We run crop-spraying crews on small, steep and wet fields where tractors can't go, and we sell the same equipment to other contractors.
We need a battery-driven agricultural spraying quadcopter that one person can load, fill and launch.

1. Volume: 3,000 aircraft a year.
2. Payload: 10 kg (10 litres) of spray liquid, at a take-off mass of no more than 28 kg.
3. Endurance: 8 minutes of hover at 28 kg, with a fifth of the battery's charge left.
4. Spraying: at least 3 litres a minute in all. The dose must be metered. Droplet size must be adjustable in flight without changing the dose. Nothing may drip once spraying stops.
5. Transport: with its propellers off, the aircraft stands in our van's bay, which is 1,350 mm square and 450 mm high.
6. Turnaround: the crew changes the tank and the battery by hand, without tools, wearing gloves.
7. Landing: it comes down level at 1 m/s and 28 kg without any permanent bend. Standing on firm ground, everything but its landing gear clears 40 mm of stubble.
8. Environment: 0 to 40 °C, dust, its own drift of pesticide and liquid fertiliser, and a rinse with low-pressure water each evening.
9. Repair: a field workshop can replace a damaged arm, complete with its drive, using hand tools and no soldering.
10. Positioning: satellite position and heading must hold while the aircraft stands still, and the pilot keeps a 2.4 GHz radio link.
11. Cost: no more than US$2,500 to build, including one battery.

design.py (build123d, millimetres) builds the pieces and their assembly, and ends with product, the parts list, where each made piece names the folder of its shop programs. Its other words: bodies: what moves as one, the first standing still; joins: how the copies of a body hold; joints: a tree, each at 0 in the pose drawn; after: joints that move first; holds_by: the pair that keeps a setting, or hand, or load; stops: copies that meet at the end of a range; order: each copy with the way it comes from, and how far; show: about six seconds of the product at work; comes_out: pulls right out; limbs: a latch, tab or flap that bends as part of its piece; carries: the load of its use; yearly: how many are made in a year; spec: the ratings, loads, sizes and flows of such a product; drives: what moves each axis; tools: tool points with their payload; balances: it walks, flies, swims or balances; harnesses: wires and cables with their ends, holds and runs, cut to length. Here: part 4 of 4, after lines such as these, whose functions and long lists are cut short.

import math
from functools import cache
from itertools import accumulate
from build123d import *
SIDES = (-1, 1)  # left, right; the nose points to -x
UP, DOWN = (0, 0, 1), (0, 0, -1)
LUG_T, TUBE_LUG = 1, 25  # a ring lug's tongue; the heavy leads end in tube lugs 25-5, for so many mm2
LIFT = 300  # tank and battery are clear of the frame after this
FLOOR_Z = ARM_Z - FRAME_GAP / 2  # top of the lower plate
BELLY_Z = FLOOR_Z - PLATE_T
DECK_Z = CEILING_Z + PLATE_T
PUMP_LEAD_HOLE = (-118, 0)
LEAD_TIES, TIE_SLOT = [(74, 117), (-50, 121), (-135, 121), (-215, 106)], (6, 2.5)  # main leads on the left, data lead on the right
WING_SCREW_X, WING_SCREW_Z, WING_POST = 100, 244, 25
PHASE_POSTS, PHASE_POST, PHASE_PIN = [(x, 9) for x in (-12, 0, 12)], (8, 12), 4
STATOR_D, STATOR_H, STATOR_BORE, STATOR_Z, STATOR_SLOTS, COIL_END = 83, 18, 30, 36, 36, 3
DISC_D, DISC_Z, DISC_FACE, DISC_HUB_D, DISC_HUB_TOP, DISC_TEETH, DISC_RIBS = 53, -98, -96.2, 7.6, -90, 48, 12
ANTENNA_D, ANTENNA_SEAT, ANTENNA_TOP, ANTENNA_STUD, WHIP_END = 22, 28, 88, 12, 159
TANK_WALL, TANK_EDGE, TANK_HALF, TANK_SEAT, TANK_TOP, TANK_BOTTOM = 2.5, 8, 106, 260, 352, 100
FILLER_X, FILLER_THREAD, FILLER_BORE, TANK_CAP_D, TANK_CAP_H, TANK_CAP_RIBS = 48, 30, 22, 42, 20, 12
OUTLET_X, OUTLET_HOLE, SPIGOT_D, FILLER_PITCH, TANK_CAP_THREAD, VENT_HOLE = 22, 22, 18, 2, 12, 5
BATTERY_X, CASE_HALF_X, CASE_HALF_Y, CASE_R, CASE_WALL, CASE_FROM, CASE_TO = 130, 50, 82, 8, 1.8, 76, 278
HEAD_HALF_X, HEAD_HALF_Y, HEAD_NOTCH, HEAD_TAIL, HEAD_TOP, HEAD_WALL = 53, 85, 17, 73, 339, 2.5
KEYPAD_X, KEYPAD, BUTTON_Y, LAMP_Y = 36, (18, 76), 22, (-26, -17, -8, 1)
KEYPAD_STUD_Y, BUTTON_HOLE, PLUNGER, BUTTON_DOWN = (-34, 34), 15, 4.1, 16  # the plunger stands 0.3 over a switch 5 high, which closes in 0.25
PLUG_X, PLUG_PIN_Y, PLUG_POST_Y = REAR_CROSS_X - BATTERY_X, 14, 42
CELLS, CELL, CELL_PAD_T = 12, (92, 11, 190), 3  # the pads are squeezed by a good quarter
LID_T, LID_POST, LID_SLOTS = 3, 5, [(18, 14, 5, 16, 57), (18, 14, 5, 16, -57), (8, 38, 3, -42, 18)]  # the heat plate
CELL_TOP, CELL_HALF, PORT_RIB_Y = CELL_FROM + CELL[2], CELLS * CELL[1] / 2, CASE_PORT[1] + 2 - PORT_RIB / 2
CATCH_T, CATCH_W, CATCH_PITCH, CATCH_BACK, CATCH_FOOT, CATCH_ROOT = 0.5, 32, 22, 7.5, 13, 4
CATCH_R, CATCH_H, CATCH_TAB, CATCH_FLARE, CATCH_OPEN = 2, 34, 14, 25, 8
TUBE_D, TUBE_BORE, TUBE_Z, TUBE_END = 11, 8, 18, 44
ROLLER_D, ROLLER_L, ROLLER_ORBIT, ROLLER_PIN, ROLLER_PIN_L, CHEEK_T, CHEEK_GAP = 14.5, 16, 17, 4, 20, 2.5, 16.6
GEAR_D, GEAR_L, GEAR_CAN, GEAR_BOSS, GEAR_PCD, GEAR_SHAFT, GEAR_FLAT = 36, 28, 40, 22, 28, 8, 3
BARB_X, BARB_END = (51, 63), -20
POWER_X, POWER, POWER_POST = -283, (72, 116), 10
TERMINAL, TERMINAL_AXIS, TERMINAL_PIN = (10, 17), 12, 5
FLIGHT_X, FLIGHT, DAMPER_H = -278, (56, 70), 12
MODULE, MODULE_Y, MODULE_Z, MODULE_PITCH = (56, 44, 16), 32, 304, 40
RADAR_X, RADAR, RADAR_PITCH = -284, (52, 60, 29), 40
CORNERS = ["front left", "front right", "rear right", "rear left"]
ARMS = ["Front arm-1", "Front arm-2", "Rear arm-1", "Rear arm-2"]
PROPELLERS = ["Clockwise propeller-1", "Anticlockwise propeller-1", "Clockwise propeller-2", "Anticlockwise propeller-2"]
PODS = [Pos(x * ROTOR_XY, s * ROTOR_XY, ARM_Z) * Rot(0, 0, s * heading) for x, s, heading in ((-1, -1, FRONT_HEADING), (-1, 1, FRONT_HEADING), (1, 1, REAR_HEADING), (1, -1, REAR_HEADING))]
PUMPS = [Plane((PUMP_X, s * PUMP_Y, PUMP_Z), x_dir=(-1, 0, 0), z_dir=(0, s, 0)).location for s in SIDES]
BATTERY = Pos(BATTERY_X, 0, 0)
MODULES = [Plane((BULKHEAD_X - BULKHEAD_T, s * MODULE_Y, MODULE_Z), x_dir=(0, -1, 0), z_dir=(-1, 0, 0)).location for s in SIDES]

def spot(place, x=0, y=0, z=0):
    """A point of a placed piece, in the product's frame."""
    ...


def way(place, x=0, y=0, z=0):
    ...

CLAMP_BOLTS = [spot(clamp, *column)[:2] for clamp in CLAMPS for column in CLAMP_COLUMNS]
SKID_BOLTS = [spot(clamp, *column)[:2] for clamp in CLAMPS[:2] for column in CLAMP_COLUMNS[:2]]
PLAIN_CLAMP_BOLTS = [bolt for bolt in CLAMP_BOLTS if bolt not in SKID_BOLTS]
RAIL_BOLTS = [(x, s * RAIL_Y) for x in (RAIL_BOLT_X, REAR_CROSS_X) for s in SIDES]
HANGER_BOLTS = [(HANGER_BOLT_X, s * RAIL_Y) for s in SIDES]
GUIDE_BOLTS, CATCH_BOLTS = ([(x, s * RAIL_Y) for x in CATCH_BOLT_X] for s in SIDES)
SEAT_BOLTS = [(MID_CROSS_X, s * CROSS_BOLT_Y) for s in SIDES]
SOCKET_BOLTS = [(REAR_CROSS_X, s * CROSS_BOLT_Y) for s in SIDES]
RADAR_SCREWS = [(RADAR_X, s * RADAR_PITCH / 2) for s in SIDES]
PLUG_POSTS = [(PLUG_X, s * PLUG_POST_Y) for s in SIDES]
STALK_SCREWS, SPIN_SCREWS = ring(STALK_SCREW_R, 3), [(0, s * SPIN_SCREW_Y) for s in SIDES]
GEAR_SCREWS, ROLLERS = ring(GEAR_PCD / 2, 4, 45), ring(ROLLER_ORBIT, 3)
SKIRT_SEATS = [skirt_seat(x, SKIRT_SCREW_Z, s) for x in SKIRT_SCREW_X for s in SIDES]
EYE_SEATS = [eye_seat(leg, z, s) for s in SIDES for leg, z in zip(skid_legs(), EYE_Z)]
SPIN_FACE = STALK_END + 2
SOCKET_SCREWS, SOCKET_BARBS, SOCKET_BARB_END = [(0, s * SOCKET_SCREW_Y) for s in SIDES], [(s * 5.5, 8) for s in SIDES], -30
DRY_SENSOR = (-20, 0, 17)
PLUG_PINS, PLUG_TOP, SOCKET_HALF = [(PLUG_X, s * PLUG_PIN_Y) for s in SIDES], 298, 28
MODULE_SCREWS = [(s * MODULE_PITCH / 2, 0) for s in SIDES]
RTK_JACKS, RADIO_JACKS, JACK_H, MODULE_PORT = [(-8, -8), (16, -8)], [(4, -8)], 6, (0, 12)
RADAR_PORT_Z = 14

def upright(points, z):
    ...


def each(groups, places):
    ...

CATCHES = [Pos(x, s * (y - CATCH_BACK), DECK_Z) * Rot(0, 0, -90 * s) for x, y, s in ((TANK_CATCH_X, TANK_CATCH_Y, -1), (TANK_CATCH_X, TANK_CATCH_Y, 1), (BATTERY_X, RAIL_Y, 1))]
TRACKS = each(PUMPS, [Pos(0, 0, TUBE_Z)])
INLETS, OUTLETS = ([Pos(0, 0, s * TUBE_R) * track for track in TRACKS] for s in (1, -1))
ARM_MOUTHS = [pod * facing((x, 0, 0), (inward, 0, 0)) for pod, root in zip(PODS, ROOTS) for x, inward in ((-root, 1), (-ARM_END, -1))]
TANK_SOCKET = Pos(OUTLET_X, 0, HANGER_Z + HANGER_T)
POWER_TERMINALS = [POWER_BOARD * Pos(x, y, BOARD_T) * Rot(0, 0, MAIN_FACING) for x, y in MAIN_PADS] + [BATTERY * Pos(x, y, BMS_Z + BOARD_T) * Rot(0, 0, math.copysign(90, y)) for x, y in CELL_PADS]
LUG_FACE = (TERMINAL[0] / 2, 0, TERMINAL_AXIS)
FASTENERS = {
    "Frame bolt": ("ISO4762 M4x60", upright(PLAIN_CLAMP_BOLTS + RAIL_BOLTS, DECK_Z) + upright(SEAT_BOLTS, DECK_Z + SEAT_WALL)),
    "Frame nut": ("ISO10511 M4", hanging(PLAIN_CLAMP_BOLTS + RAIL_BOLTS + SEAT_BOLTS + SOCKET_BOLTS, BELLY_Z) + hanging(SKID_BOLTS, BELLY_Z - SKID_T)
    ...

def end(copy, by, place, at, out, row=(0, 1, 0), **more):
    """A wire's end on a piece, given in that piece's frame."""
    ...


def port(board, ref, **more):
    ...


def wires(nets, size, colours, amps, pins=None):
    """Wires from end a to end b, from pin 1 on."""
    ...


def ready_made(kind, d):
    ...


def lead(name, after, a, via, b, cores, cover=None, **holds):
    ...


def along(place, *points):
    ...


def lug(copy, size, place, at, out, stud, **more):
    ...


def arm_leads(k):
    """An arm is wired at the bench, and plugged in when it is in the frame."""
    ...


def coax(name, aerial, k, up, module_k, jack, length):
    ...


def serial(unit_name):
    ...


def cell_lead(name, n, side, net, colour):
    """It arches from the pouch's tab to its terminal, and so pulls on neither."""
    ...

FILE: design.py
def deck_ties(side, height):
    return {f"t{n}": {"tie": "Upper plate-1", "at": (x, side * y, DECK_Z + height), "along": (-1, 0, 0)} for n, (x, y) in enumerate(LEAD_TIES, 1)}


# Free lengths; where there are two, front and rear
CUT = {"power": (95, 125), "CAN": (135, 155), "hose": (685, 895), "supply": 53, "signal": 37, "feed": 94, "phases": 55, "atomizer": 105, "cells": 48}
TAPS = ["GND", *(f"CELL{n}" for n in range(1, CELLS)), "PACK", "NTC", "GND"]
PUMP_POLES = {"L": (1, 2), "R": (2, 1)}  # plus on pole 1 turns a shaft clockwise; the pumps face apart with both inlets on top, so the right one turns anticlockwise
SPRAY_SENSORS = [("L", 3, "TACH_L"), ("R", 3, "TACH_R"), ("D", 1, "DRY")]
HARNESSES = [
    *[harness for k in range(4) for harness in arm_leads(k)],
    {"name": "Main leads", "after": "Power board screw-4",
     "ends": {"a": end("Battery socket-1", "solder", BATTERY, (PLUG_X + 1, -SOCKET_HALF, CASE_TO - 9), (0, -1, 0), (1, 0, 0), pitch=8.8),
              **{m: lug(f"Power terminal-{n}", 5, POWER_TERMINALS[n - 1], LUG_FACE, UP, (1, 0, 0), mm2=TUBE_LUG) for n, m in enumerate("pm", 1)}},
     "holds": deck_ties(-1, 9) | {"fork": {"at": (-248, -94, DECK_Z + 11), "along": (-0.8, 0.6, 0)}},
     "runs": [{"via": ["a", 181, (194, -75, 268), (180, -100, 266), (155, -112, 262), "t1", 125, "t2", 86, "t3", 83, "t4", 36, "fork"], "cover": "braid"}, ["fork", 84, "p"], ["fork", 68, "m"]],
     "wires": [["VBAT", "a.1", "p.1", "AWG4 silicone red", 120], ["GND", "a.2", "m.1", "AWG4 silicone black", 120]]},
    lead("Data lead", "Flight board-1", end("Battery socket-1", "lead", BATTERY, (PLUG_X - 1, SOCKET_HALF, CASE_TO - 9), (0, 1, 0), (1, 0, 0), pitch=1.5),
         [190, (191, 75, 266), (180, 103, 260), (155, 112, 257), "t1", 125, "t2", 86, "t3", 83, "t4", 135, (-250, 85, 266), (-266, 45, 290)],
         port("Flight board-1", "J9", keyed="length"), wires("+3V3 PACK_TX PACK_RX GND", "AWG28 PTFE", "red yellow green black", 0.1), "twisted", **deck_ties(1, 1.5)),
    lead("Flight board supply", "Flight board-1", port("Power board-1", "J7"), [60, (-320, 12, 245), (-321, 12, 261)], port("Flight board-1", "J5"),
         wires("+5V GND RUN_L RUN_R VOLTS", "AWG24 silicone", "red black yellow green white", 1.3)),
    lead("Radar lead", "Flight board-1", port("Flight board-1", "J6", keyed="length"), [110, (-324, -12, 259), (-330, -8, 222), (-329, -2, 196)],
         end("Radar-1", "JST GH 4", Pos(RADAR_X, 0, BELLY_Z), (-RADAR[0] / 2, 0, -RADAR_PORT_Z), (-1, 0, 0)), serial("RADAR"), "twisted"),
    *[lead(f"{name} lead", f"{name}-1", port("Flight board-1", ref, keyed="length"), [130, (-262, s * 29, 292), (-215, s * 31, 312)],
           end(f"{name}-1", "JST GH 4", place, (*MODULE_PORT, MODULE[2]), UP, (1, 0, 0)), serial(name.split()[0].upper()), "twisted")
      for name, ref, s, place in zip(("Radio", "RTK receiver"), ("J7", "J8"), SIDES, MODULES)],
    coax("Right antenna lead", "Antenna-1", 2, 1, 1, RTK_JACKS[0], 515),
    coax("Left antenna lead", "Antenna-2", 3, 1, 1, RTK_JACKS[1], 540),
    coax("Whip lead", "Whip-1", 3, -1, 0, RADIO_JACKS[0], 515),
    *[lead(f"Suction hose {n + 1}", f"Inlet elbow-{n + 1}", end("Tank socket-1", "fitting", TANK_SOCKET, (SOCKET_BARB_END, *SOCKET_BARBS[n]), (-1, 0, 0)),
           [215, (-58, s * 10, 79), (-96, s * 18, 110), (-108, s * 27, 150), (-117, s * 50, 175)], end(f"Inlet elbow-{n + 1}", "fitting", INLETS[n], (BARB_X[0], 0, BARB_END), DOWN),
           ready_made("white PU hose 8x6", 8)) for n, s in enumerate(SIDES)],
    {"name": "Pump leads", "after": "Flight board-1",
     "ends": {"a": port("Power board-1", "J6"), "s": port("Flight board-1", "J10"), "D": end("Tank socket-1", "lead", TANK_SOCKET, DRY_SENSOR, (-1, 0, 0), pitch=1.5),
              **{m: end(f"Pump motor-{n}", "lead", pump, (GEAR_D / 2 - 0.3, 0, 5 - GEAR_L - GEAR_CAN), (1, 0, 0), pitch=2) for n, (m, pump) in enumerate(zip("LR", PUMPS), 1)}},
     "holds": {"floor": {"by": "tape", "on": "Lower plate-1", "at": (-190, 0, FLOOR_Z + 2.8), "along": (1, 0, 0)}, "fork": {"at": (*PUMP_LEAD_HOLE, BELLY_Z - 12), "along": DOWN},
               "motor": {"by": "tape", "on": "Pump motor-1", "at": spot(PUMPS[0], 7, 7, -1.2 - GEAR_L - GEAR_CAN), "along": (0.7, 0, -0.7)}},
     "runs": [["a", 58, "floor", 100, (-140, 0, 212), (-122, 0, 210), "fork"], ["s", 145, (-255, -14, 286), (-228, -2, 275), (-216, 0, 230), "floor"],
              ["fork", 55, "L"], ["fork", 55, "R"], ["fork", 60, "motor", 120, "D"]],
     "wires": [[net, f"a.{2 * n + j + 1}", f"{m}.{poles[j]}", f"AWG22 silicone {colour}", 1.5]
               for n, (m, poles) in enumerate(PUMP_POLES.items()) for j, (net, colour) in enumerate((("+24V", "red"), (f"PUMP_{m}", "black")))]
     + [[net, f"s.{3 * n + j + 1}", f"{m}.{pole + j}", f"AWG28 PTFE {colour}", 0.02]
        for n, (m, pole, signal) in enumerate(SPRAY_SENSORS) for j, (net, colour) in enumerate((("+3V3", "orange"), (signal, "white"), ("GND", "brown")))]},
    cell_lead("Cell plus", 3, 1, "PACK", "red"),
    cell_lead("Cell minus", 4, -1, "GND", "black"),
    lead("Cell taps", "@lid", port("Battery board-1", "J3"), [35], end("Cell stack-1", "lead", BATTERY, (*LID_SLOTS[2][3:], CELL_TOP), UP, pitch=2),
         wires(" ".join(TAPS), "AWG26 silicone", "black " + "white " * (CELLS - 1) + "red yellow black", 0.1)),
    lead("Keypad lead", "@lid", port("Battery board-1", "J7"), [100, *along(BATTERY, (10, 14, 302), (-8, 0, 305), (12, -14, 308))], port("Keypad board-1", "J1"),
         wires("LAMP1 LAMP2 LAMP3 LAMP4 BUTTON GND", "AWG28 PTFE", "white white white white yellow black", 0.01)),
]


# Order of assembly


def some(name, k=0, count=1):
    """The copies of a piece that belong to unit k, which has so many of them."""
    return [f"{name}-{k * count + n + 1}" for n in range(count)]


def every(name, count=0):
    return some(name, 0, count or len(FASTENERS[name][1]))


def put(copies, source=UP, travel=30):
    return {"put": [copies] if isinstance(copies, str) else copies, "from": source, "travel": travel}


def one_by_one(name, travel=15):
    """A step for each fastener of a kind, along its own axis."""
    return [put(copy, way(place, z=1), travel) for copy, place in zip(every(name), FASTENERS[name][1])]


def group(name, first, *steps):
    return {"group": name, "steps": [{"put": [first] if isinstance(first, str) else first}, *steps]}


def bearing(k, n):
    return [f"Bearing {ring_name} ring-{2 * k + n}" for ring_name in ("outer", "inner")]


def standing_at(points, *names):
    """The fasteners of these kinds that stand at those places of the plan."""
    return [copy for name in names for copy, place in zip(every(name), FASTENERS[name][1]) if any(math.dist(spot(place)[:2], at) < 0.1 for at in points)]


def bolted(points):
    return [put(standing_at(points, "Frame bolt", "Long frame bolt", "Socket bolt"), UP, 70), put(standing_at(points, "Frame nut"), DOWN, 14)]


def riveted(k, bar):
    return [put(bar), *[put([f"Blind rivet-{n}", f"Rivet mandrel-{n}"], DOWN, 12) for n in (2 * k + 1, 2 * k + 2)]]


def motor_steps(k):
    n = k + 1
    return [
        group(f"mount {n}", f"Motor mount-{n}", put(some("Thermal pad", k, 2), DOWN), group(f"controller {n}", f"Speed controller-{n}", put(some("Phase terminal", k, 3), DOWN)),
              put(f"@controller {n}", DOWN), put(some("Controller screw", k, 4), DOWN), {"put": [f"Potting-{n}"], "in_place": "poured"}),
        put(f"@mount {n}", UP, 40), put(f"Saddle cap-{n}", DOWN), put(f"Saddle pin screw-{n}", DOWN), put(some("Saddle screw", k, 4), DOWN),
        put(f"Pod top-{n}", UP, 40), put(some("Pod top screw", k, 4)),
        group(f"bell {n}", f"Motor bell-{n}", put(f"Motor shaft-{n}", UP, 50), put(f"Magnet ring-{n}", DOWN), put(f"Hub-{n}"), put(some("Hub screw", k, 4))),
        group(f"motor {n}", f"Motor base-{n}", put(bearing(k, 1), DOWN), put(f"Bearing spacer-{n}", UP, 40), put(f"Wave washer-{n}"), put(bearing(k, 2)), put([f"Stator-{n}", f"Winding-{n}"]),
              put(f"@bell {n}", UP, 50), put(f"Retainer-{n}", DOWN), put(f"Retainer screw-{n}", DOWN)),
        put(f"@motor {n}"), put(some("Motor screw", k, 6), UP, 70), put(some("Phase screw", k, 3), DOWN),
    ]


def atomizer_steps(k):
    n = k + 1
    return [
        group(f"atomizer {n}", f"Stalk-{n}", put([f"Atomizer motor-{n}", f"Atomizer shaft-{n}"], UP, 70), put(f"Pod bottom-{n}"), put(some("Stalk screw", k, 3), DOWN), put(f"Lens-{n}"),
              group(f"shroud {n}", f"Shroud-{n}", put(f"Feed plug-{n}", way(PODS[k], -1), 10), put(f"Hose barb-{n}")),
              put(f"@shroud {n}", DOWN), put(some("Shroud screw", k, 2), DOWN), put(f"Disc-{n}", DOWN), put(f"Disc screw-{n}", DOWN)),
        put(f"@atomizer {n}", DOWN, 45), put(some("Pod bottom screw", k, 4), DOWN, 40), put(f"Motor cap-{n}", UP, 60), *one_by_one("Cap screw")[2 * k:2 * n],
    ]


def antenna_steps(k):
    n = k + 1
    return [put(f"Antenna clamp-{n}"), put(f"Antenna clamp-{n + 2}", DOWN), put(some("Pinch nut", k, 2), DOWN), put(some("Pinch screw", k, 2)), put(f"Antenna-{n}"), *[put("Whip-1", DOWN)] * k]


def arm_steps(k):
    """A whole arm is built aside, and slides in between the plates; four bolts hold it."""
    n, swing = k + 1, (-15, 15)[k > 1] * (-1, 1, 1, -1)[k]
    bushes = [put(f"Arm bush-{j}", way(ARM_MOUTHS[j - 1], z=-1), 6) for j in (2 * n - 1, 2 * n)]
    clamp = [put(f"Arm clamp-{n + 4}"), put(f"Arm pin screw-{n}"), put(f"Arm clamp-{n}", DOWN), *one_by_one("Clamp screw", 30)[2 * k:2 * n]]
    return [group(f"arm {n}", ARMS[k], *bushes, *clamp, *(antenna_steps(k - 2) if k > 1 else []), *motor_steps(k), *atomizer_steps(k)),
            put(f"@arm {n}", way(PODS[k] * Rot(0, 0, swing), 1), 170), *bolted([bolt for bolt in CLAMP_BOLTS[4 * k:4 * n] if bolt in PLAIN_CLAMP_BOLTS])]


def pump_steps(k):
    n, out, ahead = k + 1, way(PUMPS[k], z=1), way(PUMPS[k], 1)
    inner, outer = some("Pump rotor", k, 2)
    return [
        put(f"Pump housing-{n}", out, 40), put(some("Gearbox screw", k, 4), out, 40),
        group(f"pump rotor {n}", inner, put(some("Roller pin", k, 3), out), put(some("Pump roller", k, 3), out), put(outer, out)),
        put(f"@pump rotor {n}", out), {"put": [f"Pump tube-{n}"], "in_place": "threaded"}, put(f"Pump cover-{n}", out), put(some("Pump cover screw", k, 3), out),
        put(some("Tube clip", k, 2), ahead, 15), put([f"Inlet elbow-{n}", f"Outlet manifold-{n}"], ahead, 15),
    ]


def skid_steps(k, skid):
    out, through_bay = (0, SIDES[k], 0), [(0, -40 * SIDES[k], 0), (-12, 0, 0), (0, 0, 90)]
    return [put(skid, DOWN, 60), *bolted(SKID_BOLTS[2 * k:2 * k + 2]),
            *[{"put": some(name, k, 3), "path": through_bay} for name in ("Crush sleeve", "Ear washer", "Skid ear bolt")],
            put(some("Ear washer", k + 2, 3), out, 15), put(some("Skid ear nut", k, 3), out, 15), {"put": some("Wing post screw", k), "path": through_bay}, put(f"Wing post-{k + 1}", out, 15)]


FORWARD, BACK = (-1, 0, 0), (1, 0, 0)
ORDER = [
    {"put": ["Lower plate-1"]}, *one_by_one("Floor clinch nut"), put(every("Pump clinch nut")), put(every("Grommet", 5)),
    *[step for k, bar in enumerate(["Left rail-1", "Right rail-1", *every("Crossmember", 2)]) for step in riveted(k, bar)],
    put("Radar-1", DOWN), put(every("Radar screw")), put(every("Power post screw"), DOWN), put(every("Power post", 4)),
    *[step for n, seat in enumerate(SKIRT_SEATS, 1) for step in (group(f"bracket {n}", f"Canopy bracket-{n}", put(f"Bracket clinch nut-{n}", tuple(-seat.z_dir), 10)), put(f"@bracket {n}"), put(f"Bracket screw-{n}"))],
    group("deck", "Upper plate-1", put(every("Deck clinch nut") + every("Catch stud"), DOWN), put(every("Damper screw"), DOWN), put(every("Damper", 4)), put(every("Tank pad", 4)),
          put(every("Catch", 2)), put(every("Catch nut"), UP, 10)),
    put("@deck"), *bolted(RAIL_BOLTS), put("Battery seat-1"), *bolted(SEAT_BOLTS), put("Battery socket-1"), put(every("Socket bush", 2)), *bolted(SOCKET_BOLTS),
    put("Battery guide-1", DOWN), *bolted(GUIDE_BOLTS), put("Catch-3"), *bolted(CATCH_BOLTS),
    group("hanger", "Socket hanger-1", put("Tank socket-1"), put(every("Tank socket screw"), DOWN)), put("@hanger", DOWN), *bolted(HANGER_BOLTS),
    *[step for k in range(4) for step in arm_steps(k)], *skid_steps(0, "Left skid-1"), *skid_steps(1, "Right skid-1"),
    *[put(f"Eye bolt-{n}", tuple(seat.z_dir), 15) for n, seat in enumerate(EYE_SEATS, 1)], *one_by_one("Eye nut"),
    put("Pump bracket-1", DOWN), put(every("Pump bracket screw"), DOWN),
    *[{"put": [f"Pump motor-{n}", f"Pump shaft-{n}"], "path": [(0, -5 * s, 0), (0, 0, -60)]} for n, s in enumerate(SIDES, 1)], *pump_steps(0), *pump_steps(1),
    group("power", "Power board-1", put(some("Power terminal", 0, 2))), {"put": ["@power"], "path": [(0, 0, 4), (-130, 0, 0)]}, put(every("Power board screw"), UP, 50), *one_by_one("Terminal screw")[:2],
    put("Flight board-1"), put(every("Flight board screw")),
    group("bulkhead", "Bulkhead-1", put(every("Bulkhead clinch nut"), DOWN, 10)), put("@bulkhead"), put(every("Bulkhead screw")),
    put(["Radio-1", "RTK receiver-1"], FORWARD), put(every("Module screw"), BACK),
    put("Belly tray-1", DOWN, 90), put(every("Tray screw"), DOWN, 40),
    put("Canopy-1", UP, 190), put(every("Canopy top screw")), *one_by_one("Canopy side screw"),
    put(PROPELLERS), put(every("Propeller plate", 4)), put(every("Propeller screw")),
    group("tank", "Tank-1", put("Filler neck-1"), put("Tank valve-1", DOWN), put("Valve seal-1", DOWN), group("cap", "Tank cap-1", put("Cap gasket-1", DOWN), put("Vent valve-1")), put("@cap")), put("@tank", UP, LIFT),
    group("battery", "Battery case-1", put("Battery foot-1", DOWN), put(every("Battery foot screw"), DOWN),
          group("floor", "Floor plate-1", put(every("Cell cushion", 3))),
          *[group(f"end {n}", f"End plate-{n}", put(f"Face pad-{n}", (0, -s, 0))) for n, s in enumerate(SIDES, 1)],
          group("cells", "Cell stack-1", put("Cell pad-1", FORWARD), put("Cell pad-2", BACK), *[put(f"@end {n}", (0, s, 0)) for n, s in enumerate(SIDES, 1)], put("@floor", DOWN)), put("@cells", UP, 210),
          group("switch", "Battery board-1", put(some("Power terminal", 1, 2)), put("Battery plug-1")),
          group("lid", "Heat plate-1", put(every("Battery board post"), DOWN), put(every("Cell cushion", 5)[3:], DOWN), put("Switch pad-1"), put("@switch"), put(every("Battery board screw"))),
          put("@lid"), *one_by_one("Terminal screw")[2:],
          group("head", "Battery head-1", put("Strap-1"), put(every("Strap keeper", 2)), put(every("Keeper screw"), DOWN, 70), put("Keypad-1"), put("Keypad board-1", DOWN, 60), put(every("Keypad board screw"), DOWN, 60)),
          put("@head", UP, 70), put(every("Battery corner", 4), UP, 70), put(every("Battery head screw"), UP, 85), put(every("Plug screw"))),
    put("@battery", UP, LIFT),
]

RED, BLACK, GREY, ANODISED = "#e8222c plastic", "#1c1c1f plastic", "#a9adb5 plastic", "black anodised"
MADE = {
    ("aluminium 6061-T6", ANODISED): ["Lower plate", "Upper plate", "Front arm", "Rear arm", "Hub"],
    ("aluminium 6061-T6", "aluminium"): ["Motor base", "Bearing spacer", "Crush sleeve"],
    ("aluminium 6063-T6", ANODISED): ["Left rail", "Right rail", "Crossmember", "Saddle cap"],
    ("aluminium 6063-T6", "#77746c anodised"): ["Battery case"],
    ("aluminium 5052-H32", ANODISED): ["Bulkhead", "Socket hanger", "Pump bracket", "Canopy bracket", "Propeller plate", "Heat plate"],
    ("aluminium 5052-H32", "aluminium"): ["End plate", "Floor plate"],
    ("aluminium 7075-T6", ANODISED): ["Left skid", "Right skid"],
    ("aluminium A380", "aluminium"): ["Arm clamp", "Motor mount", "Motor bell"],
    ("stainless steel 303", "stainless steel"): ["Motor shaft"],
    ("stainless spring steel 301", "blackened steel"): ["Catch"],
    ("PC-ABS", RED): ["Canopy", "Pod top", "Pod bottom", "Motor cap"],
    ("PC-ABS", BLACK): ["Belly tray", "Battery corner", "Battery foot", "Arm bush"],
    ("PC-ABS V0", GREY): ["Battery head", "Strap keeper"],
    ("PA6-GF30", BLACK): ["Stalk", "Shroud", "Antenna clamp", "Pump housing", "Pump cover", "Pump rotor", "Battery seat", "Battery guide"],
    ("acetal (POM)", BLACK): ["Disc"],
    ("acetal (POM)", "white plastic"): ["Pump roller"],
    ("PC", "clear"): ["Lens"],
    ("HDPE", "#8fa0b6 plastic"): ["Tank"],  # LLDPE
    ("PP", "#ece8dc plastic"): ["Tank cap"],
    ("fabric", "#2e2c2c plastic"): ["Strap"],
    ("silicone", "black rubber"): ["Keypad"],
    ("foam", "black rubber"): ["Cell pad", "Face pad", "Cell cushion"],
    ("FR4", "green plastic"): ["Speed controller", "Power board", "Flight board", "Battery board", "Keypad board"],
}


def threads(points, d, pitch, start, end, male=False):
    return [{"male": male, "d": d, "pitch": pitch, "from": [x, y, start], "to": [x, y, end]} for x, y in points]


def unit(name, material, finish, grams, tapped=(), **more):
    return {"bought": name, "material": material, "finish": finish, "grams": grams, **({"threads": tapped} if tapped else {}), **more}


CENTRE = [(0, 0)]
ROTOR_MOTOR = "frameless brushless outrunner motor 8318, 110 KV, 36N42P, 48 V, 3.4 N m"
SPIN_MOTOR = "sealed brushless inrunner motor 2045, 24 V 2 A, 16000 rpm, 0.024 N m, shaft 4 with flat"  # 1 l/min off the disc takes 0.02 N m
GEAR_MOTOR = "planetary gear motor 36 mm, short can, with Hall encoder, 24 V, 360 rpm, 0.6 N m"
BLIND_RIVET = "dome blind rivet ISO 15977, aluminium, 3.2 by 8 long, set in a stack of 3.5"
BOUGHT = {
    "Stator": unit(ROTOR_MOTOR, "laminated silicon steel", "steel", 290),
    "Winding": unit(ROTOR_MOTOR, "copper", "copper", 120),
    "Magnet ring": unit(ROTOR_MOTOR, "steel ring with neodymium magnets", "nickel", 135),
    "Bearing outer ring": {"bought": "BEARING 6901"},
    "Bearing inner ring": {"bought": "BEARING 6901"},
    "Retainer": unit("shaft end washer 4.3 x 15.5 x 2, stainless A2", "stainless steel", "stainless steel", 2.7),
    "Clockwise propeller": unit("carbon fibre propeller 32 x 11 inch, clockwise", "carbon fibre", "#3a383c plastic", 150),
    "Anticlockwise propeller": unit("carbon fibre propeller 32 x 11 inch, anticlockwise", "carbon fibre", "#3a383c plastic", 150),
    "Wave washer": unit("wave spring washer 19.6 x 23.6 x 0.3 for a 24 mm bearing, 35 N", "spring steel", "steel", 0.3, flexible=True),
    "Thermal pad": unit("thermal pad 8 x 34 x 2.5, self-adhesive", "silicone", "grey rubber", 1.9),
    "Switch pad": unit("thermal pad 46 x 46 x 2.5, self-adhesive", "silicone", "grey rubber", 14.5),
    "Potting": unit("two-part silicone potting compound, clear, 30 ml", "silicone", "clear", 30),
    "Phase terminal": unit("solder-in terminal post M4 x 12, tinned brass, 70 A", "brass", "nickel", 4.4, threads(CENTRE, 4, 0.7, PHASE_POST[1], PHASE_POST[1] - 8)),
    "Power terminal": unit("solder-in right-angle power terminal M5, tinned brass, 180 A", "brass", "nickel", 13,
                           [{"male": False, "d": 5, "pitch": 0.8, "from": LUG_FACE, "to": (-LUG_FACE[0], 0, TERMINAL_AXIS)}]),
    "Hose barb": unit("hose barb fitting M5, hose 4 mm, straight, stainless", "stainless steel", "stainless steel", 1.7, threads(CENTRE, 5, 0.8, 0, -3.5, male=True)),
    "Blind rivet": unit(BLIND_RIVET, "aluminium AlMg3.5", "aluminium", 0.19, set=True),
    "Rivet mandrel": unit(BLIND_RIVET, "mild steel", "zinc steel", 0.22),
    "Atomizer motor": unit(SPIN_MOTOR, "aluminium, steel and copper", "aluminium", 62, threads(SPIN_SCREWS, 2.5, 0.45, SPIN_FACE, SPIN_FACE + 5.5)),
    "Atomizer shaft": unit(SPIN_MOTOR, "stainless steel", "stainless steel", 4, threads(CENTRE, 2, 0.4, DISC_FACE, DISC_FACE + 6)),
    "Pump motor": unit(GEAR_MOTOR, "steel and zinc", "blackened steel", 270, threads(GEAR_SCREWS, 3, 0.5, 0, -7)),
    "Pump shaft": unit(GEAR_MOTOR, "stainless steel", "stainless steel", 14),
    "Roller pin": {"bought": "ISO2338 4x20"},
    "Pump tube": unit("peristaltic pump hose 8 x 11, silicone, 155 long", "silicone", "#e8e2cf rubber", 8, tube=TUBE_D, flexible=True),
    "Inlet elbow": unit("barbed reducing elbow, hose 8 to 6, PP", "PP", BLACK, 2),
    "Outlet manifold": unit("barbed F manifold, hose 8 to 2 x 4, PP", "PP", BLACK, 3),
    "Tube clip": unit("ear hose clip 11, stainless", "stainless steel", "stainless steel", 1),
    "Filler neck": unit("spin-weld filler neck M30 x 2", "HDPE", "#8fa0b6 plastic", 6, threads(CENTRE, FILLER_THREAD, FILLER_PITCH, 3, 14, male=True)),
    "Vent valve": unit("snap-in duckbill valve for a 5 mm hole, FKM", "rubber FKM", "white rubber", 0.2),
    "Ear washer": {"bought": "ISO7089 M4", "finish": "stainless steel"},
    "Cap gasket": unit("flat sealing ring 21 x 29 x 1.5, FKM", "rubber FKM", "black rubber", 0.9),
    "Tank valve": unit("spin-weld dry-break tank coupling 18 with strainer", "HDPE", BLACK, 16),
    "Valve seal": {"bought": "ORING 15x2", "material": "rubber FKM"},
    "Tank socket": unit("dry-break coupling socket 18 with guide funnel, optical dry-run sensor and two barbs for hose 6", "PP", BLACK, 24, threads(SOCKET_SCREWS, 4, 0.7, 0, 9)),
    "Tank pad": unit("self-adhesive rubber buffer 24 x 8 x 8, EPDM", "rubber EPDM", "black rubber", 1.8),
    "Cell stack": unit("lithium polymer pouch cells 12S, 44.4 V, 16 Ah, tabbed, with thermistor", "lithium polymer", "aluminium", 3900),
    "Battery plug": unit("anti-spark battery plug for board mounting, touch-proof female, 2 power and 6 signal contacts, 60 V 200 A", "PA6-GF30 and copper", BLACK, 75, threads(PLUG_POSTS, 3, 0.5, HEAD_TOP - HEAD_WALL, HEAD_TOP - 11)),
    "Battery socket": unit("anti-spark battery socket, male, 2 power and 6 signal contacts, 60 V 200 A", "PA6-GF30 and copper", BLACK, 60),
    "Socket bush": unit("flanged rubber bush 4.2 x 9 x 4 with a steel sleeve, EPDM", "rubber EPDM", "black rubber", 0.5),
    "Antenna": unit("helical GNSS antenna 22 x 60, stud M12 x 1", "ASA", BLACK, 24, threads(CENTRE, ANTENNA_STUD, 1, 0, -8, male=True)),
    "Whip": unit("whip antenna 2.4 GHz, stud M12 x 1", "ASA", BLACK, 14, threads(CENTRE, ANTENNA_STUD, 1, 0, -8, male=True)),
    "Radio": unit("sealed radio module 2.4 GHz, 5 V 2 W", "aluminium", ANODISED, 60, threads(MODULE_SCREWS, 3, 0.5, 0, 6)),
    "RTK receiver": unit("sealed dual-antenna RTK receiver module with compass, 5 V 2 W", "aluminium", ANODISED, 65, threads(MODULE_SCREWS, 3, 0.5, 0, 6)),
    "Radar": unit("sealed radar altimeter module 24 GHz, 5 V 1.5 W", "ASA", BLACK, 85, threads([(0, y) for _, y in RADAR_SCREWS], 3, 0.5, 0, -8)),
    "Damper": unit("rubber buffer mount 8 x 12 M3, two tapped holes", "rubber NR", "black rubber", 1.6, threads(CENTRE, 3, 0.5, 0, DAMPER_H)),
    "Power post": unit("hexagon standoff M3 x 10, female-female, 5.5 across flats, brass", "brass", "brass", 1.76, threads(CENTRE, 3, 0.5, 0, POWER_POST)),

    "Wing post": unit("hexagon standoff M3 x 25, female-female, aluminium", "aluminium", ANODISED, 1.4, threads(CENTRE, 3, 0.5, 0, WING_POST)),
    "Eye bolt": unit("eye bolt M5 x 13, stainless A2", "stainless steel", "stainless steel", 9, threads(CENTRE, 5, 0.8, 0, -13, male=True)),
    "Grommet": unit("rubber grommet for a 16 mm hole, 16 x 12, 2 mm panel", "rubber", "black rubber", 1.44, flexible=True),
}
PIECES = {name: {"folder": name.lower().replace(" ", "_"), "material": material, "finish": finish} for (material, finish), names in MADE.items() for name in names}
PIECES["Catch"]["flexible"] = True


def rotor_copies(k):
    singles = ["Motor bell", "Motor shaft", "Magnet ring", "Hub", "Bearing spacer", "Retainer", "Retainer screw", "Propeller plate"]
    return [f"{name}-{k + 1}" for name in singles] + [PROPELLERS[k]] + some("Bearing inner ring", k, 2) + some("Hub screw", k, 4) + some("Propeller screw", k, 4)


def pod_joins(k):
    n = k + 1
    joins = [[f"Stator-{n}", f"Motor base-{n}", "glue"], [f"Magnet ring-{n}", f"Motor bell-{n}", "glue"], [f"Motor shaft-{n}", f"Motor bell-{n}", "press"]]
    joins += [[f"Lens-{n}", f"Pod bottom-{n}", "glue"], *([copy, f"Motor mount-{n}", "glue"] for copy in some("Thermal pad", k, 2))]
    joins += [[copy, ARMS[k], "glue"] for copy in some("Arm bush", k, 2)]
    joins += [[f"Potting-{n}", f"Motor mount-{n}", "glue"], *([copy, f"Speed controller-{n}", "solder"] for copy in some("Phase terminal", k, 3))]
    joins += [[bearing(k, 1)[0], f"Motor base-{n}", "press"]]  # and retaining compound
    return joins + [[copy, ARMS[k], "clamp"] for copy in [f"Motor mount-{n}", f"Saddle cap-{n}", f"Arm clamp-{n}", f"Arm clamp-{n + 4}"]]


def hinge(name, on, place):
    return {"name": name, "type": "hinge", "on": on, "moves": name, "at": spot(place), "axis": way(place, z=1)}


def running(rotor_turns, spray_turns):
    """Diagonal rotors turn the same way."""
    move = {name: 360 * rotor_turns * SIDES[k % 2] for k, name in enumerate(ROTORS)}
    move |= {name: -1440 * spray_turns for name in DISCS} | {name: 360 * spray_turns * s for name, s in zip(PUMP_AXES, SIDES)}
    return move | {f"roller {k + 1}": -360 * spray_turns * SIDES[k // 3] * (1 + 2 * ROLLER_ORBIT / ROLLER_D) for k in range(6)}


ROTORS, DISCS = ([f"{corner} {axis}" for corner in CORNERS] for axis in ("rotor", "disc"))
PUMP_AXES = ["left pump", "right pump"]
BATTERY_SINGLES = ["Battery case", "Battery head", "Battery foot", "Battery plug", "Battery board", "Cell stack", "Strap", "Keypad", "Keypad board", "Floor plate", "Heat plate", "Switch pad"]
BATTERY_SETS = {"Battery corner": 4, "Strap keeper": 2, "Cell pad": 2, "Face pad": 2, "End plate": 2, "Cell cushion": 5}
BATTERY_SCREWS = ["Battery head screw", "Battery foot screw", "Battery board post", "Battery board screw", "Keypad board screw", "Keeper screw", "Plug screw"]
CATCH_NAMES = [f"catch {n}" for n in (1, 2, 3)]
FLOWS = [  # the hoses join these stretches
    {"of": "water", "in": (FILLER_X, 0, TANK_TOP), "out": spot(TANK_SOCKET, SOCKET_BARB_END + 1, *SOCKET_BARBS[0]), "bore": 4},
    *[{"of": "water", "bar": 0.5, "in": spot(a, BARB_X[0], 0, BARB_END + 1), "out": spot(b, BARB_X[0], 0, BARB_END + 1), "bore": 2.5} for a, b in zip(INLETS, OUTLETS)],
]

product = {
    "name": "Agricultural spraying quadcopter",
    "yearly": 3000,
    "pieces": PIECES | BOUGHT | {name: {"bought": size, "finish": "stainless steel"} for name, (size, _) in FASTENERS.items()},
    "bodies": {
        "frame": ["Lower plate-1"],
        **{name: rotor_copies(k) for k, name in enumerate(ROTORS)},
        **{name: [f"Atomizer shaft-{n}", f"Disc-{n}", f"Disc screw-{n}"] for n, name in enumerate(DISCS, 1)},
        **{name: some("Pump shaft", k) + some("Pump rotor", k, 2) + some("Roller pin", k, 3) for k, name in enumerate(PUMP_AXES)},
        **{f"roller {n}": [f"Pump roller-{n}"] for n in range(1, 7)},
        "tank": ["Tank-1", "Filler neck-1", "Tank cap-1", "Vent valve-1", "Cap gasket-1", "Tank valve-1", "Valve seal-1"],
        "battery": [f"{name}-1" for name in BATTERY_SINGLES] + [c for name, count in BATTERY_SETS.items() for c in every(name, count)]
        + [c for name in BATTERY_SCREWS for c in every(name)] + some("Power terminal", 1, 2) + some("Terminal screw", 1, 2),
    },
    "joins": [
        *[join for k in range(4) for join in pod_joins(k)],
        *[[copy, "Lower plate-1", "press"] for copy in every("Floor clinch nut") + every("Pump clinch nut")],
        *[[copy, "Upper plate-1", "press"] for copy in every("Deck clinch nut") + every("Catch stud")],
        *[[copy, "Heat plate-1", "press"] for copy in every("Battery board post")],
        *[[copy, "Bulkhead-1", "press"] for copy in every("Bulkhead clinch nut")],
        *[[f"Bracket clinch nut-{n}", f"Canopy bracket-{n}", "press"] for n in range(1, 5)],
        *[[copy, "Upper plate-1", "glue"] for copy in every("Tank pad", 4)],
        *[[f"Antenna clamp-{n + half}", f"Rear arm-{n}", "clamp"] for n in (1, 2) for half in (0, 2)],
        *[[f"{name}-{n}", f"Pump tube-{n}", "press"] for n in (1, 2) for name in ("Inlet elbow", "Outlet manifold")],  # barbed stems, drawn plain
        *[[clip, f"Pump tube-{k + 1}", "clamp"] for k in range(2) for clip in some("Tube clip", k, 2) + some("Pump housing", k)],  # the housing grips with its port notches and the cover's keepers
        ["Filler neck-1", "Tank-1", "weld"], ["Tank valve-1", "Tank-1", "weld"], ["Keypad-1", "Battery head-1", "snap"], ["Vent valve-1", "Tank cap-1", "snap"],
        *[[copy, "Cell stack-1", "glue"] for copy in every("Cell pad", 2) + every("Face pad", 2) + every("Cell cushion", 3)],
        *[[f"Face pad-{n}", f"End plate-{n}", "glue"] for n in (1, 2)],
        *[[copy, plate, "glue"] for copy, plate in zip(every("Cell cushion", 5) + ["Switch pad-1"], ["Floor plate-1"] * 3 + ["Heat plate-1"] * 3)],
        *[[copy, board, "solder"] for copy, board in zip(every("Power terminal", 4) + ["Battery plug-1"], ["Power board-1"] * 2 + ["Battery board-1"] * 3)],
    ],
    "joints": [
        {"name": "tank lift", "type": "slide", "on": "frame", "moves": "tank", "at": [OUTLET_X, 0, DECK_Z], "axis": UP, "range": [0, LIFT], "comes_out": True, "holds_by": "hand", "after": dict.fromkeys(CATCH_NAMES[:2], CATCH_OPEN)},
        {"name": "battery lift", "type": "slide", "on": "frame", "moves": "battery", "at": [BATTERY_X, 0, DECK_Z], "axis": UP, "range": [0, LIFT], "comes_out": True, "holds_by": "hand", "after": {CATCH_NAMES[2]: CATCH_OPEN}},
        *[hinge(name, "frame", pod * Pos(0, 0, STATOR_Z)) for name, pod in zip(ROTORS, PODS)],
        *[hinge(name, "frame", pod * Pos(0, 0, SPIN_FACE)) for name, pod in zip(DISCS, PODS)],
        *[hinge(name, "frame", pump) for name, pump in zip(PUMP_AXES, PUMPS)],
        *[hinge(f"roller {k + 1}", PUMP_AXES[k // 3], place) for k, place in enumerate(each(TRACKS, upright(ROLLERS, 0)))],
    ],
    "stops": [{"joint": "tank lift", "at": 0, "between": ["Tank-1", "Tank pad-1"]}, {"joint": "battery lift", "at": 0, "between": ["Battery head-1", "Battery seat-1"]}],
    "limbs": [
        *[{"name": f"catch {n}", "of": f"Catch-{n}", "box": [[-CATCH_FOOT, -CATCH_W, CATCH_ROOT], [CATCH_FOOT, CATCH_W, CATCH_H + CATCH_TAB]],
           "at": spot(place, -CATCH_T / 2, 0, CATCH_ROOT), "axis": way(place, y=-1), "range": [0, CATCH_OPEN]} for n, place in enumerate(CATCHES, 1)],
        {"name": "button", "of": "Keypad-1", "box": [[-3, BUTTON_Y - 3, -5], [3, BUTTON_Y + 3, 3]],
         "at": spot(BATTERY, KEYPAD_X, BUTTON_Y - 3, HEAD_TOP + 0.5), "axis": FORWARD, "range": [0, BUTTON_DOWN]},  # a dome that sinks 0.8
    ],
    "drives": [
        *[{"joint": name, "by": [f"Stator-{n}", f"Magnet ring-{n}"], "rated": 3.4, "peak": 4.3, "speed": 4200 * 6} for n, name in enumerate(ROTORS, 1)],
        *[{"joint": name, "by": [f"Atomizer motor-{n}", f"Atomizer shaft-{n}"], "rated": 0.024, "peak": 0.035, "speed": 16000 * 6} for n, name in enumerate(DISCS, 1)],
        *[{"joint": name, "by": [f"Pump motor-{n}", f"Pump shaft-{n}"], "rated": 0.6, "peak": 1.2, "speed": 360 * 6} for n, name in enumerate(PUMP_AXES, 1)],
    ],
    "tools": [{"on": "Tank-1", "at": [-14, 0, TANK_SEAT], "payload_kg": 10}],  # the airframe's rating; the small tank that it wears holds 5.3 litres
    "balances": True,
    "carries": [{"on": ["Tank-1"], "newtons": 100}],
    "harnesses": HARNESSES,
    "order": ORDER,
    "show": [
        {"move": dict.fromkeys(CATCH_NAMES, CATCH_OPEN), "seconds": 0.2},
        {"move": {"tank lift": 200, "battery lift": 160}, "seconds": 0.8},
        {"move": {"tank lift": 0, "battery lift": 0}, "seconds": 0.8},
        {"move": dict.fromkeys(CATCH_NAMES, 0), "seconds": 0.1},
        {"move": {"button": BUTTON_DOWN}, "seconds": 0.2},
        {"move": {"button": 0} | running(1, 0), "seconds": 1.2, "steady": True},
        {"move": running(6, 2), "seconds": 3, "steady": True},
    ],
    "spec": {"grams": 18000, "volts": 44.4, "flows": FLOWS},  # an estimate, dry and with the battery; 23.3 kg with this tank full, of the airframe's 28
}
